**Kick-off: self-opening thread snips with a finger ring**

Garment works get through thread snips by the dozen. Operators put them down, lose them, and lose time picking them up. We want small sprung shears that stay on one finger while both hands guide the cloth, and that are ready for the next cut as soon as the squeeze ends.

**Volume and cost:** 200,000 a year, at no more than €1.50 each, made and packed.

**Size**
- At most 140 mm long, 55 mm wide and 14 mm thick, to lie in the palm.
- At most 30 g.
- The ring takes fingers up to 17 mm across.

**Cutting**
- The points stand at least 9 mm apart at rest and pass each other when shut.
- At least 28 mm of cutting length, down to the points.
- The thumb's grip reaches to within 30 mm of the points, for aiming.

**Hand**
- Closing without thread takes at most 5 N, and at most 10 mm of travel at the middle of the grips.
- The snips open fully by themselves.
- The gripping fingertips are kept off the edges.

**Strength and life**
- Withstand a 40 N squeeze with something uncuttable at the points.
- Withstand 100 N from the thumb when fully shut.
- 300,000 cuts in sewing thread and yarn, with no adjustment by the user.

**Environment:** indoors, 5 to 40 °C, with sweat, steam from irons and sewing-machine oil. The blades must not leave rust on cloth.

Processes and suppliers are open.

# The design

**What the hand and the thread ask for**

The hard case is a 40 N squeeze with the points jammed. With the grips 80 mm from a rear pivot and the points at 112 mm, the points carry 40 × 80/112 = 29 N and the pivot 11 N. Shut, the thumb may add 100 N, which should go directly from grip to grip. The edges must also stay pressed together sideways for 300,000 cuts, with nobody to adjust them.

**A rear pivot, with the grips beside the blades**

A one-piece steel bow has no pivot. But two 125 mm legs of 10 × 1.2 mm strip weigh about 23 g, leaving 7 g for ring and grips. That is over three times the hardened steel of two short blades, and the €1.50 decides against it.

A scissor pivot between hand and edges gives more force. With 28 mm of cut ahead of it and some 7 mm of hub, the grip can't start nearer than 35 mm to the points, and 30 is allowed. With the pivot at the rear, the last rib of the thumb pad is 21 mm from the points.

So two arms lie face to face, each with a blade. Six degrees of swing moves the middle of the pads 8.4 mm and the points about 1.4 times as far.

The force to close sets the place of the pads. With their middle 74 mm from the pivot, dry edges, the tightest stack and a strong spring together would take an estimated 5.3 N, and 5 N is allowed. At 80 mm that corner comes to 5.3 × 74/80 = 4.9 N, for 8% more load on jammed points and the closed stop. The pads therefore run about 6 mm past the raised spine, over the backs of the blades.

A ring in line behind the pivot would bring the length to about 147 mm. I put it at the side of the rear end: 126.7 mm long over the ring and 47.4 mm wide. Its bore is 18.5 mm, and its edges are rounded by 1.9 mm.

**Edges that still overlap when open**

Each edge runs from 1.4 mm past the centre line at its heel to 5.4 mm short of it at the point. Open, the points stand about 10.7 mm apart, while the heels still overlap by 2.8 mm, so the blades cannot meet edge on edge. Shut, the points have passed by about 0.9 mm.

The blades are 420 stainless steel, for hardness without rust on cloth. They are ground to 1.1 mm, with a 45° bevel. Both use one blank, turned over, so one die serves both; one blade is black-oxidised. Two countersunk screws hold each blade, with their heads 0.3 mm below the ground face because the other blade sweeps over them.

**Pressing the edges together without adjustment**

A screw on the pivot axis has hardly any lever on the edges. I put the retaining screw 26 mm ahead of it, between the rear rims and the edges. A curved spring washer under its head presses with an estimated 5.3 N, giving 5.3 × 26/81 = 1.7 N where the edges cross when open, and a little over 1.2 N at the points.

The screw is driven home on a brass spacer 4 mm long, so tightening it cannot clamp the arms. The spacer runs in a slot in the ring arm, and the slot's end is the open stop. The head and washers sit in a recess; on the outer face they would bring the 12 mm thickness to 14.3 mm.

Each blade seat leans 0.75° toward the other blade, about the point where the edges cross when open. Closing therefore springs the arms slightly apart and keeps the crossing point loaded. The rims, 16.6 mm across, and pads centred on the shear plane resist rolling.

**Opening by itself**

A plastic leaf moulded into an arm would save a piece, but it would relax under permanent preload. I use a torsion spring round the pivot: 1.4 mm stainless 301 wire, 8 mm mean diameter, 2.5 turns. With E = 193 GPa and 72 mm of active wire, its rate is 193,000 × 0.189/72 = 507 N·mm per radian, or 8.8 per degree.

Wound 20° at rest and 26° shut, it gives 176 and 229 N·mm, before an estimated 16 N·mm is lost as the coil leans on its hubs. The stress when shut is 229/0.269 × 1.15 = 980 MPa. The preload keeps the range small, from about 750 MPa up, which helps its life.

**Arms that take the squeeze**

The arms are ABS. Acetal slides better but costs more and shrinks more, which would upset the blade seats. Walls are 1.9 mm in 6 mm deep arms. With the points jammed, the neck 46 mm from the pivot sees 11.4 × 46 = 524 N·mm. The raised spine alone, at about 70 mm³, would carry that at 7.5 MPa.

When shut, a bump on the thumb arm meets a ledge on the ring arm 69 mm from the pivot, under the rear end of the thumb pad. At 100 N the contact carries 100 × 80/69 = 116 N on about 8 mm², or 14.5 MPa on average. A flange under each pad reaches 4 mm past the shear plane and keeps the fingertip off the other blade's edge.

**Making 200,000 a year**

- **Arms:** injection moulded in tools that open along the pivot axis. Outer walls have 1.5° of draft, pins and bosses 0.6°. Hollows are cored from the inner face. The ring arm's parting steps up to the middle of the ring, so the ring can be rounded from both sides.
- **Blades:** pierced, countersunk and blanked from 1.2 mm strip in a progressive die, then hardened and ground. Outline corners are rounded, and the holes keep at least 2.1 mm of metal to the outline.
- **Spring:** coiled left-handed on a wire former, so that closing winds it tighter.
- **Bought:** four 2 × 5 countersunk and one 2 × 8 washer-head thread-forming screws, the spacer, an ISO 7089 M3 washer and the curved spring washer. The screws cut out inserts and nuts, which serves the cost.

**Putting them together**

1. Lay the thumb arm in a nest, inner face up. Fit its blade and two screws, then the spring, with its lower leg in the groove.
2. Fit the other blade to the ring arm.
3. Set the ring arm home on the pin, swung 25° open. The spring is still unwound, and its upper leg lies in a wide gap in the arm's rib.
4. Turn the arm into line, which winds the spring, and hold it.
5. Drive the retaining screw with its spacer and washers through the slot.

**Check against the brief**

| Target | Verdict |
| --- | --- |
| 140 × 55 × 14 mm | Met: 126.7 × 47.4 × 12 mm |
| 30 g | Met by estimate: about 23 g |
| 17 mm finger | Met: 18.5 mm bore |
| Points 9 mm apart, passing when shut | Met: about 10.7 mm, passing by 0.9 mm |
| 28 mm of cut | Met: 31 mm ahead of the crossing point |
| Grip within 30 mm of the points | Met: 21 mm |
| 10 mm of travel | Met: 8.4 mm |
| 5 N to close | Not shown: by estimate 3.7 to 4.1 N at nominal sizes, but 4.9 N with dry edges, tightest stack and a strong spring together, too near the limit for an estimate. Still to be measured on such snips; if it is over, the friction of edges and washers must come down |
| Opens fully by itself | To be tested: the worst estimate is 144 N·mm of spring against 138 of friction. If they stick, the cure is again less friction, as a stronger spring would add to the closing force |
| Fingertips off the edges | Met at the pads, by the flanges |
| 40 N and 100 N | To be tested: low stresses by hand |
| 300,000 cuts, no adjustment | To be tested |
| 5 to 40 °C, oil, sweat, steam, no rust | To be tested: the stainless blades, one of them black-oxidised, the nickel-plated steel screws, oil on stressed ABS, and its creep at 40 °C |
| €1.50 | Not costed. One blade blank, the moulded pivot and the thread-forming screws serve it, but pieces, assembly and packing must be priced before release |

Some weak spots stay open. The lean leaves the shut blade faces an estimated 0.3 to 0.5 mm apart at the heels of the edges; less lean would let the points part once the arms have crept. Trials must show whether yarn catches in that gap. A sideways push of 1.7 to 2.8 N between the pads can still part the edges. If thread then slips between them in off-centre grips, the spring washer must be stiffer, and the closing and opening forces worked out anew. The plastic is thick beside the blade screws, where it backs the seats and the closed stop, and may show sinks; if these distort the seats, it must be cored out further.

design.py (build123d, millimetres) builds the pieces and their assembly, and ends with product, the parts list, where each made piece names the folder of its shop programs. Its other words: bodies: what moves as one, the first standing still; joints: a tree, each at 0 in the pose drawn; stops: copies that meet at the end of a range; followers: pushed along until they touch; springs: their two ends; order: each copy with the way it comes from, and how far; show: about six seconds of the product at work; limbs: a latch, tab or flap that bends as part of its piece; yearly: how many are made in a year; spec: the ratings, loads, sizes and flows of such a product; turn: leaves its place by turning.

FILE: design.py
from math import radians, tan

from build123d import *


# In arms and blade, x runs from the pivot to the tip, y toward the arm's own pad and z outward from the shear plane.
# An outline is a list of corners: x, y, radius.
SWING = 6
DRAFT, PIN_DRAFT = 1.5, 0.6

# Blade
STRIP_T, BLADE_T = 1.2, 1.1  # as stamped and as ground
BEVEL = 45
SET = 0.75  # degrees by which each seat leans its blade's tip toward the other blade
HEEL_X, NOSE_X, TIP_X = 56.2, 91, 112
BACK_HEEL, BACK_NOSE = (HEEL_X, 9), (NOSE_X, 10.9)
EDGE_HEEL, EDGE_TIP = (72.5, -1.4), (TIP_X, 5.4)
BLADE = [(HEEL_X, 0.6, 4.4), (*EDGE_HEEL, 0.6), (*EDGE_TIP, 0.3), (TIP_X, 6.1, 0.3),
         (*BACK_NOSE, 0.6), (*BACK_HEEL, 4.4)]
SCREW_AT = [(60.5, 5.5), (77, 6.1)]
HOLE_D, SINK_D = 3.2, 4.6

# Arms
ARM_T, WING_T = 6, 4
RELIEF = 0.25  # sideways, the halves bear on each other only at the rear rims and where the edges cross
AMBER = "#e8900c plastic"
REAR_R, NECK_X = 8.3, 46
SPINE = [(0, REAR_R, 0), (8, REAR_R, 40), (NECK_X, 4.5, 25), (60, 9.1, 12), (*BACK_NOSE, 1.9), (NOSE_X, 4.4, 1.9),
         (71, -1.6, 40), (NECK_X, -4.6, 60), (4, -REAR_R, 60), (0, -REAR_R, 0)]
PAD_START, PAD_END = (67.5, 13.1), (92, 13.7)
WING = [(94, 7, 0), (NECK_X, 2, 0), (0, 2, 0), (0, 8.1, 0), (32, 10.4, 6), (46.5, 5.7, 28), (57.5, 10.8, 6),
        (*PAD_START, 4)]
THUMB_PAD = [(*PAD_END, 12), (96.3, 11.9, 1.2), (96.3, 8, 1.2)]
FINGER_PAD = [(86, 13.1, 100), (97.3, 12.5, 1.2), (97.3, 8, 1.2)]
SPINE_EDGE_R, WING_EDGE_R, SMALL_EDGE_R = 1.6, 1, 0.4
FLANGE_Y, FLANGE_END_R, FLANGE_INSET = 11.1, 0.6, 0.1
FLANGE_H = WING_T  # each pad is centred on the shear plane, so that a squeeze doesn't roll the halves
LEDGE, LEDGE_W = [(6.5, RELIEF), (10.5, -2.8), (15, -2.8), (28, RELIEF)], 2
RIB_START, RIB_PITCH, RIB_COUNT, RIB_H = 1, 1.5, 16, 0.25
RIB_R, RIB_L, RIB_END_R = 0.6, 4.8, 0.5
BUMP, BUMP_T = [(6.5, 2, 0), (10.5, 0, 1), (14.4, 0, 1), (16, 2, 0)], 3.4
PANEL, PANEL_DEPTH = [(64, 2.8, 0.4), (71.8, 3.2, 0.4), (71.8, 7.4, 0.4), (64, 7, 0.4)], 0.3
SPOT_D = 3.6
SEAT_PLAY, SEAT_MOUTH_D = 0.1, 7

# Finger ring
RING_AT = Vector(-1.4, -21)
RING_BORE, RING_OD = 18.5, 26.6
RING_T, RING_EDGE_R = 4.6, 1.9  # thickness
RING_Z = ARM_T - RING_T / 2
WEB_ANGLE, WEB_SPREAD, WEB_R = 67, 63, 14
WEB_FRONT_ARC, WEB_REAR_ARC = 80, 45

# Inside the arms
WALL = 1.9
HOLLOW_Z, HOLLOW_R = ARM_T - WALL, REAR_R - WALL
HOLLOW = [(0, -HOLLOW_R, 0), (4, -HOLLOW_R, 40), (38, -3.4, 1), (38, 3.4, 1), (8, HOLLOW_R, 40), (0, HOLLOW_R, 0)]
POCKETS = [[(39.5, -2.8), (58.5, -0.7), (54.5, 3), (39.5, 3.3)],
           [(64, 2), (73.5, 1.4), (73.5, 7.7), (64, 7.2)],
           [(80.5, 3.4), (88.5, 5.6), (88.5, 8.6), (80.5, 8.2)]]
POCKET_R, FLOOR_R = 0.8, 0.5
HUB_D, COIL_SEAT_D = 6.2, 8.4
PIN_D, PIN_L, PIN_PLAY, PIN_CORE_D, PIN_LEAD = 4, 3.8, 0.25, 2, 0.3
CROSS_RIB_X, CROSS_RIB_T = 14, 1.4
GROOVE_W = 1.7  # in the thumb arm's rib: it locates one leg of the spring
LEG_GAP_W = 7  # in the ring arm's rib: it drops over the other leg, still unwound
BOSS_AT = Vector(26, 0).rotate(Axis.Z, SWING / 2)
BOSS_D = 4.8
SLOT_W, SLOT_Z, SLOT_TRAVEL = 3.4, 0.6, 2 * BOSS_AT.Y
RECESS_W, BRIDGE_L, BRIDGE_W = 7.6, 10.4, 10.8
FREE_X = BOSS_AT.X + BRIDGE_L / 2  # ahead of the retaining screw, the arms are free to spring apart

# Blade screws: thread-forming, countersunk at 90 degrees, with a cross recess
SCREW_D, SCREW_L, SCREW_PITCH, SCREW_LEAD, PILOT_D = 2, 5, 0.9, 0.2, 1.65
HEAD_D = 4
SCREW_SUNK = (SINK_D - HEAD_D) / 2  # the other blade sweeps over the heads
CROSS_L, CROSS_W, CROSS_DEPTH = 2.4, 0.55, 1.2

# Retaining screw: the same thread under a washer head, driven home on a spacer that runs in the slot
PAN_L, TIP_ROOM = 8, 0.8
PAN_D, PAN_H, PAN_R, COLLAR_D, COLLAR_T = 3.6, 1.6, 0.5, 5, 0.5
SPACER_BORE, SPACER_D, SPACER_L = 2.1, 3, 4
# Round the spacer: an ISO 7089 M3 washer, which slides on the ring arm, and a curved spring washer
WASHER_BORE, WASHER_D, WASHER_T = 3.2, 7, 0.5
# The spring washer presses with 5.3 N, which gives 1.7 N where the open edges cross and 1.2 N at the tips.
# The arms are drawn as moulded; this force bows them 0.3 together, and the washer rises by as much
CURVED_T, CURVED_FREE_H, CURVED_H = 0.12, 0.8, 0.2
RECESS_Z = SPACER_L - CURVED_H - WASHER_T

# Torsion spring
WIRE_D, COIL_R, COIL_PITCH, TURNS, LEG_L = 1.4, 4, 1.5, 2.5, 18
PRELOAD = 20  # degrees by which it is wound up in the open snips
LEG_Z = TURNS * COIL_PITCH / 2
COIL_PLAY = 0.5  # at each end: the wound coil leans on the hubs, and doesn't prise the arms apart
WELL_Z = LEG_Z + WIRE_D / 2 + COIL_PLAY
FITTING_SWING = PRELOAD + 5  # opened so far, the halves go together with the spring unwound

# The wall of the blade seat: x along the blade's back from its heel
SEAT_WALL = Plane(BACK_HEEL, Vector(BACK_NOSE) - BACK_HEEL).location * Pos(0, SEAT_PLAY)
TURN_OVER = Rot(180, 0, 0)

# Open, the edges touch where they cross; as they shut, the set springs the arms apart and keeps them pressed together.
CROSSING_X = EDGE_HEEL[0] - EDGE_HEEL[1] * (TIP_X - EDGE_HEEL[0]) / (EDGE_TIP[1] - EDGE_HEEL[1])
BLADE_PLACE = Pos(CROSSING_X, 0) * Rot(0, SET, 0) * Pos(-CROSSING_X, 0)
SINK_AT = [(BLADE_PLACE * Pos(at)).position for at in SCREW_AT]


def outline(corners):
    with BuildSketch() as sketch:
        with BuildLine():
            Polyline([corner[:2] for corner in corners], close=True)
        make_face()
        for x, y, radius in corners:
            if radius:
                fillet(sketch.vertices().sort_by_distance((x, y, 0))[0], radius)
    return sketch.sketch


def drafted(sketch, z0, z1, edge_r=0, angle=DRAFT):
    """An extrusion that narrows by the draft from z0 to z1, where its edge is rounded."""
    base = Plane.XY.offset(z0)
    with BuildPart() as prism:
        extrude(base * sketch, z1 - z0, dir=(0, 0, 1))
        draft(prism.faces().filter_by(Plane.XY, reverse=True), base, angle if z1 > z0 else -angle)
        if edge_r:
            fillet(prism.edges().group_by(Axis.Z)[-1 if z1 > z0 else 0], edge_r)
    return prism.part


def pin(d, z0, z1, at=(0, 0), edge_r=0):
    """A moulded pin or boss, or the room of a cored hole."""
    with BuildSketch() as sketch:
        with Locations(at):
            Circle(d / 2)
    return drafted(sketch.sketch, z0, z1, edge_r, PIN_DRAFT)


def make_blade():
    edge = Vector(EDGE_TIP) - EDGE_HEEL
    with BuildPart() as blade:
        extrude(outline(BLADE), BLADE_T)
        with BuildSketch(Plane(EDGE_HEEL, x_dir=edge.rotate(Axis.Z, 90), z_dir=edge)):
            Polygon((0, 0), (BLADE_T / tan(radians(BEVEL)), BLADE_T), (0, BLADE_T), align=None)
        extrude(amount=2 * edge.length, both=True, mode=Mode.SUBTRACT)
        with Locations([Pos(at) * TURN_OVER for at in SCREW_AT]):
            CounterSinkHole(HOLE_D / 2, SINK_D / 2, counter_sink_angle=90)
    return blade.part


def arm_body(pad):
    """The outside of an arm: spine, wing along its back, and the pad's flange, which reaches past the blades."""
    wing = outline(WING + pad)
    with BuildSketch() as spine:
        add(outline(SPINE))
        Circle(REAR_R)
    with BuildSketch() as flange:
        add(wing)
        split(bisect_by=Plane.ZX.offset(FLANGE_Y))
        offset(amount=-FLANGE_END_R - FLANGE_INSET)
        offset(amount=FLANGE_END_R)
    with BuildSketch() as rim:  # thrust face across the whole rear end, which keeps the halves from rolling
        Circle(REAR_R)
        split(bisect_by=Plane.YZ, keep=Keep.BOTTOM)
    with BuildPart() as body:
        add(drafted(spine.sketch, RELIEF, ARM_T, SPINE_EDGE_R))
        add(drafted(wing, RELIEF, WING_T, WING_EDGE_R))
        add(drafted(flange.sketch, RELIEF, -FLANGE_H, SMALL_EDGE_R))
        add(drafted(rim.sketch, RELIEF, 0))
    return body.part


def down_to_seat(sketch):
    """A recess as deep as the leaning floor of the blade seat."""
    with BuildPart() as recess:
        extrude(sketch, 2 * BLADE_T, dir=(0, 0, 1))
        split(bisect_by=Plane(BLADE_PLACE).offset(BLADE_T), keep=Keep.BOTTOM)
    return recess.part


def arm_hollows(groove_w):
    """What is cored from an arm's inner face: spring chamber, pockets, blade seat and pilot holes."""
    with BuildSketch() as chamber:
        add(outline(HOLLOW))
        Circle(HOLLOW_R)
        with Locations((CROSS_RIB_X, 0)):
            Rectangle(CROSS_RIB_T, 2 * REAR_R, mode=Mode.SUBTRACT)
        fillet(chamber.vertices().filter_by(lambda v: abs(v.X - CROSS_RIB_X) < CROSS_RIB_T), POCKET_R)
    with BuildSketch() as seat:
        offset(outline(BLADE), SEAT_PLAY)
    with BuildPart() as hollows:
        for face in chamber.faces():
            add(drafted(face, 0, HOLLOW_Z, FLOOR_R))
        for pocket in POCKETS:
            add(drafted(outline([(x, y, POCKET_R) for x, y in pocket]), 0, HOLLOW_Z, FLOOR_R))
        with BuildSketch():  # groove for the spring's leg
            with Locations((CROSS_RIB_X, COIL_R + (WIRE_D - groove_w) / 2)):
                Rectangle(2 * CROSS_RIB_T, groove_w)
        extrude(amount=WELL_Z)
        add(pin(COIL_SEAT_D, HOLLOW_Z, WELL_Z), mode=Mode.SUBTRACT)  # seat of the coil
        add(down_to_seat(seat.sketch))
        add([pin(PILOT_D, 0, ARM_T - PANEL_DEPTH, at) for at in SCREW_AT])
        with Locations(SINK_AT):  # lead-ins, which clear the screws' heads
            Cone(SINK_D / 2 + SEAT_PLAY, SEAT_PLAY, SINK_D / 2, align=(Align.CENTER, Align.CENTER, Align.MIN))
    return hollows.part


def face_recesses():
    """The sunk panel between the blade screws, and the spot round the end of each."""
    floor = ARM_T - PANEL_DEPTH
    return [drafted(outline(PANEL), ARM_T, floor), *(pin(SPOT_D, ARM_T, floor, at) for at in SCREW_AT)]


def make_thumb_arm():
    pad_face = Plane(PAD_START, Vector(PAD_END) - PAD_START)
    ledge_when_shut = Rot(0, 0, SWING) * TURN_OVER * SEAT_WALL * TURN_OVER
    with BuildSketch() as boss_rib:
        with Locations((BOSS_AT.X, 0)):
            Rectangle(CROSS_RIB_T, BRIDGE_W)
    with BuildPart() as rib:
        Cylinder(RIB_R, RIB_L, rotation=(0, 0, -90))
        fillet(rib.edges().filter_by(GeomType.CIRCLE), RIB_END_R)
    with BuildPart() as arm:
        add(arm_body(THUMB_PAD))
        with Locations([pad_face * Pos(RIB_START + i * RIB_PITCH, RIB_H - RIB_R) for i in range(RIB_COUNT)]):
            add(rib)
        add(drafted(ledge_when_shut * outline(BUMP), RELIEF, BUMP_T, SMALL_EDGE_R, PIN_DRAFT))
        add([arm_hollows(GROOVE_W), *face_recesses()], mode=Mode.SUBTRACT)
        # Hub and cored pivot pin
        add(pin(HUB_D, WELL_Z, RELIEF))
        add(pin(PIN_D, RELIEF, -PIN_L, edge_r=PIN_LEAD))
        add(pin(PIN_CORE_D, -PIN_L, WELL_Z), mode=Mode.SUBTRACT)
        # Boss for the retaining screw; the ring arm swings over it when the spring is wound
        add(pin(BOSS_D, HOLLOW_Z, 0, BOSS_AT))
        add(drafted(boss_rib.sketch, HOLLOW_Z, RELIEF))
        add(pin(PILOT_D, 0, PAN_L - SPACER_L + TIP_ROOM, BOSS_AT), mode=Mode.SUBTRACT)
    return arm.part


def finger_ring():
    with BuildPart() as ring:
        with BuildSketch(Plane.XY.offset(RING_Z)):
            with BuildLine():
                rim = CenterArc(RING_AT, RING_OD / 2, WEB_ANGLE + WEB_SPREAD, 360 - 2 * WEB_SPREAD)
                front = JernArc(rim @ 1, rim % 1, WEB_R, -WEB_FRONT_ARC)
                rear = JernArc(rim @ 0, -(rim % 0), WEB_R, WEB_REAR_ARC)
                Polyline(front @ 1, ((front @ 1).X, 0), rear @ 1)
            make_face()
            with Locations(RING_AT):
                Circle(RING_BORE / 2, mode=Mode.SUBTRACT)
        extrude(amount=RING_T / 2, both=True)
        fillet(ring.edges().filter_by(GeomType.CIRCLE), RING_EDGE_R)
    return ring.part


def travel_slot():
    """Recess for the washers, and slot for the spacer, which meets its end at the open stop."""
    with BuildSketch() as recess:
        with Locations((BOSS_AT.X, 0)):
            SlotCenterToCenter(SLOT_TRAVEL, RECESS_W, rotation=90)
    with BuildSketch() as slot:
        with Locations((BOSS_AT.X, (SLOT_W - SPACER_D) / 2)):
            SlotCenterToCenter(SLOT_TRAVEL, SLOT_W, rotation=90)
    return [drafted(recess.sketch, ARM_T, RECESS_Z), drafted(slot.sketch, SLOT_Z, RECESS_Z, angle=-PIN_DRAFT)]


def seat_mouth():
    """Ends the seat's thin wall on a blunt land."""
    with BuildSketch() as mouth:
        with Locations(EDGE_HEEL):
            Circle(SEAT_MOUTH_D / 2)
    return down_to_seat(mouth.sketch)


def make_ring_arm():
    with BuildSketch() as bridge:
        with Locations((BOSS_AT.X, 0)):
            Rectangle(BRIDGE_L, BRIDGE_W)
    with BuildPart() as arm:
        add(arm_body(FINGER_PAD))
        add(finger_ring())
        with BuildSketch(SEAT_WALL * Plane.XZ.location):  # the thumb arm's bump stops on this ledge
            Polygon(LEDGE, align=None)
        extrude(amount=-LEDGE_W)
        add([arm_hollows(LEG_GAP_W), *face_recesses()], mode=Mode.SUBTRACT)
        add(seat_mouth(), mode=Mode.SUBTRACT)
        # Hub and pivot socket
        add(pin(HUB_D, WELL_Z, RELIEF))
        add(pin(PIN_D + PIN_PLAY, 0, HOLLOW_Z), mode=Mode.SUBTRACT)
        # Slotted bridge for the retaining screw
        add(drafted(bridge.sketch, HOLLOW_Z, SLOT_Z))
        add(travel_slot(), mode=Mode.SUBTRACT)
    return arm.part


def make_spring():
    """Left-handed, so that shutting the snips winds it tighter."""
    with BuildPart() as spring:
        with BuildSketch():
            Circle(COIL_R + WIRE_D / 2)
            Circle(COIL_R - WIRE_D / 2, mode=Mode.SUBTRACT)
        extrude(amount=LEG_Z + WIRE_D / 2, both=True)
        with BuildSketch(Plane.YZ):
            with Locations((COIL_R, LEG_Z), (-COIL_R, -LEG_Z)):
                Circle(WIRE_D / 2)
        extrude(amount=LEG_L)
    return spring.part


def cross_recess(top):
    with BuildPart() as cross:
        with BuildSketch(Plane.XZ, Plane.YZ):
            Polygon((-CROSS_L / 2, top), (-CROSS_L / 6, top - CROSS_DEPTH),
                    (CROSS_L / 6, top - CROSS_DEPTH), (CROSS_L / 2, top), align=None)
        extrude(amount=CROSS_W / 2, both=True)
    return cross.part


def make_blade_screw():
    r = SCREW_D / 2
    with BuildPart() as screw:
        with BuildSketch(Plane.XZ):
            Polygon((0, 0), (0, -SCREW_L), (r - SCREW_LEAD, -SCREW_L), (r, SCREW_LEAD - SCREW_L),
                    (r, r - HEAD_D / 2), (HEAD_D / 2, 0), align=None)
        revolve()
        add(cross_recess(0), mode=Mode.SUBTRACT)
    return screw.part


def make_retaining_screw():
    r = SCREW_D / 2
    with BuildPart() as screw:
        with BuildSketch(Plane.XZ):
            add(outline([(0, PAN_H, 0), (0, -PAN_L, 0), (r - SCREW_LEAD, -PAN_L, 0), (r, SCREW_LEAD - PAN_L, 0),
                         (r, 0, 0), (COLLAR_D / 2, 0, 0), (COLLAR_D / 2, COLLAR_T, 0), (PAN_D / 2, COLLAR_T, 0),
                         (PAN_D / 2, PAN_H, PAN_R)]))
        revolve()
        add(cross_recess(PAN_H), mode=Mode.SUBTRACT)
    return screw.part


def bush(bore, d, height):
    with BuildPart() as part:
        with BuildSketch():
            Circle(d / 2)
            Circle(bore / 2, mode=Mode.SUBTRACT)
        extrude(amount=height)
    return part.part


def make_spacer():
    return bush(SPACER_BORE, SPACER_D, SPACER_L)


def make_washer():
    return bush(WASHER_BORE, WASHER_D, WASHER_T)


def make_spring_washer():
    with BuildPart() as washer:
        with BuildSketch(Plane.XZ):
            with BuildLine():
                under, over = [ThreePointArc((-WASHER_D / 2, z), (0, z + CURVED_H - CURVED_T), (WASHER_D / 2, z))
                               for z in (0, CURVED_T)]
                add([under, over, Line(under @ 0, over @ 0), Line(under @ 1, over @ 1)])
            make_face()
        extrude(amount=WASHER_D, both=True)
        add(bush(WASHER_BORE, WASHER_D, CURVED_FREE_H), mode=Mode.INTERSECT)
    return washer.part


# The snips lie open, the ring arm below the thumb arm.
UPPER = Pos(0, 0, ARM_T) * Rot(0, 0, 90)
LOWER = UPPER * TURN_OVER
SCREW_PLACES = [Pos(at + (0, 0, SCREW_SUNK)) * TURN_OVER for at in SINK_AT]
ON_BOSS = UPPER * Pos(BOSS_AT) * TURN_OVER


def point(frame, x, y, z):
    return list((frame * Pos(x, y, z)).position)


if __name__ == "__main__":
    blade, blade_screw = make_blade(), make_blade_screw()
    assembly = Compound(children=[
        LOWER * make_ring_arm(),  # Ring arm-1
        UPPER * make_thumb_arm(),  # Thumb arm-1
        LOWER * BLADE_PLACE * blade,  # Bright blade-1
        UPPER * BLADE_PLACE * blade,  # Dark blade-1
        *[arm * place * blade_screw for arm in (LOWER, UPPER) for place in SCREW_PLACES],  # Blade screw
        UPPER * make_spring(),  # Spring-1
        ON_BOSS * make_spacer(),  # Spacer-1
        ON_BOSS * Pos(0, 0, RECESS_Z) * make_washer(),  # Washer-1
        ON_BOSS * Pos(0, 0, RECESS_Z + WASHER_T) * make_spring_washer(),  # Spring washer-1
        ON_BOSS * Pos(0, 0, SPACER_L) * make_retaining_screw(),  # Retaining screw-1
    ])

product = {
    "name": "Thread snips with finger ring",
    "yearly": 200000,
    "pieces": {
        "Ring arm": {"folder": "ring_arm", "material": "ABS", "finish": AMBER},
        "Thumb arm": {"folder": "thumb_arm", "material": "ABS", "finish": AMBER},
        "Bright blade": {"folder": "bright_blade", "material": "stainless steel 420", "finish": "stainless steel"},
        "Dark blade": {"folder": "dark_blade", "material": "stainless steel 420", "finish": "blackened steel"},
        "Spring": {"folder": "spring", "material": "stainless spring steel 301", "finish": "stainless steel"},
        "Blade screw": {"bought": f"countersunk thread-forming screw for plastics {SCREW_D} x {SCREW_L}, cross recess",
                        "material": "steel", "finish": "nickel",
                        "threads": [{"male": True, "d": SCREW_D, "pitch": -SCREW_PITCH,
                                     "from": [0, 0, (SCREW_D - HEAD_D) / 2], "to": [0, 0, -SCREW_L]}]},
        "Retaining screw": {"bought": f"washer-head thread-forming screw for plastics {SCREW_D} x {PAN_L}, cross recess",
                            "material": "steel", "finish": "nickel",
                            "threads": [{"male": True, "d": SCREW_D, "pitch": -SCREW_PITCH,
                                         "from": [0, 0, 0], "to": [0, 0, -PAN_L]}]},
        "Spacer": {"bought": f"plain round spacer {SPACER_BORE} x {SPACER_D} x {SPACER_L}",
                   "material": "brass", "finish": "nickel"},
        "Washer": {"bought": "ISO7089 M3"},
        "Spring washer": {"bought": f"curved spring washer {WASHER_BORE} x {WASHER_D} x {CURVED_T}, "
                                    f"free height {CURVED_FREE_H}",
                          "material": "stainless spring steel 301", "finish": "stainless steel"},
    },
    "bodies": {  # the spring is listed with one arm, but has a leg in each
        "ring arm": ["Ring arm-1", "Bright blade-1", "Blade screw-1", "Blade screw-2", "Spring-1"],
        "thumb arm": ["Thumb arm-1", "Dark blade-1", "Blade screw-3", "Blade screw-4",
                      "Retaining screw-1", "Spacer-1", "Washer-1", "Spring washer-1"],
    },
    "joints": [{"name": "snip", "type": "hinge", "on": "ring arm", "moves": "thumb arm",
                "at": [0, 0, ARM_T], "axis": [0, 0, -1], "range": [0, SWING]}],
    "limbs": [{"name": "give", "of": "Thumb arm-1", "box": [[FREE_X, -2 * REAR_R, -ARM_T], [TIP_X, 2 * REAR_R, 2 * ARM_T]],
               "at": point(UPPER, FREE_X, 0, ARM_T / 2), "axis": [1, 0, 0], "range": [0, SET],
               "with": ["Dark blade-1", "Blade screw-3", "Blade screw-4"]}],
    "followers": [{"joint": "give", "between": ["Dark blade-1", "Bright blade-1"], "toward": -1}],
    "stops": [{"joint": "snip", "at": 0, "between": ["Spacer-1", "Ring arm-1"]},
              {"joint": "snip", "at": SWING, "between": ["give", "Ring arm-1"]}],  # the thumb arm's bump meets the ledge
    "springs": [{"copy": "Spring-1", "from": ["ring arm", point(LOWER, LEG_L, COIL_R, LEG_Z)],
                 "to": ["thumb arm", point(UPPER, LEG_L, COIL_R, LEG_Z)]}],

    "order": [  # the thumb arm lies in a nest, and all goes in from its inner side
        {"put": ["Thumb arm-1"]},
        {"put": ["Dark blade-1"], "from": [0, 0, -1], "travel": 10},
        {"put": ["Blade screw-3", "Blade screw-4"], "from": [0, 0, -1], "travel": 12},
        {"put": ["Spring-1"], "from": [0, 0, -1], "travel": 10},
        {"group": "ring half", "steps": [
            {"put": ["Ring arm-1"]},
            {"put": ["Bright blade-1"], "from": [0, 0, 1], "travel": 10},
            {"put": ["Blade screw-1", "Blade screw-2"], "from": [0, 0, 1], "travel": 12}]},
        # It goes right home on the pin, swung open; turning it in line picks up the spring's leg and winds it
        {"put": ["@ring half"], "from": [0, 0, -1], "travel": 15,
         "turn": {"at": [0, 0, ARM_T], "axis": [0, 0, -1], "angle": FITTING_SWING}},
        {"group": "screw set", "steps": [
            {"put": ["Retaining screw-1"]},
            *[{"put": [copy], "from": [0, 0, 1], "travel": 10} for copy in ("Spacer-1", "Spring washer-1", "Washer-1")]]},
        {"put": ["@screw set"], "from": [0, 0, -1], "travel": 12},
    ],
    "show": [{"move": {"snip": angle}, "seconds": seconds}
             for seconds in (1.4, 0.8, 0.4, 0.4) for angle in (SWING, 0)],
    "spec": {"loads": [
        {"joint": "snip", "newtons": 40},  # a firm squeeze against the work
        {"on": "Thumb arm-1", "newtons": 100, "way": [1, 0, 0],  # a thumb's full force on the pad
         "at": point(UPPER, *(Vector(PAD_START) + PAD_END) / 2)},
    ]},
}
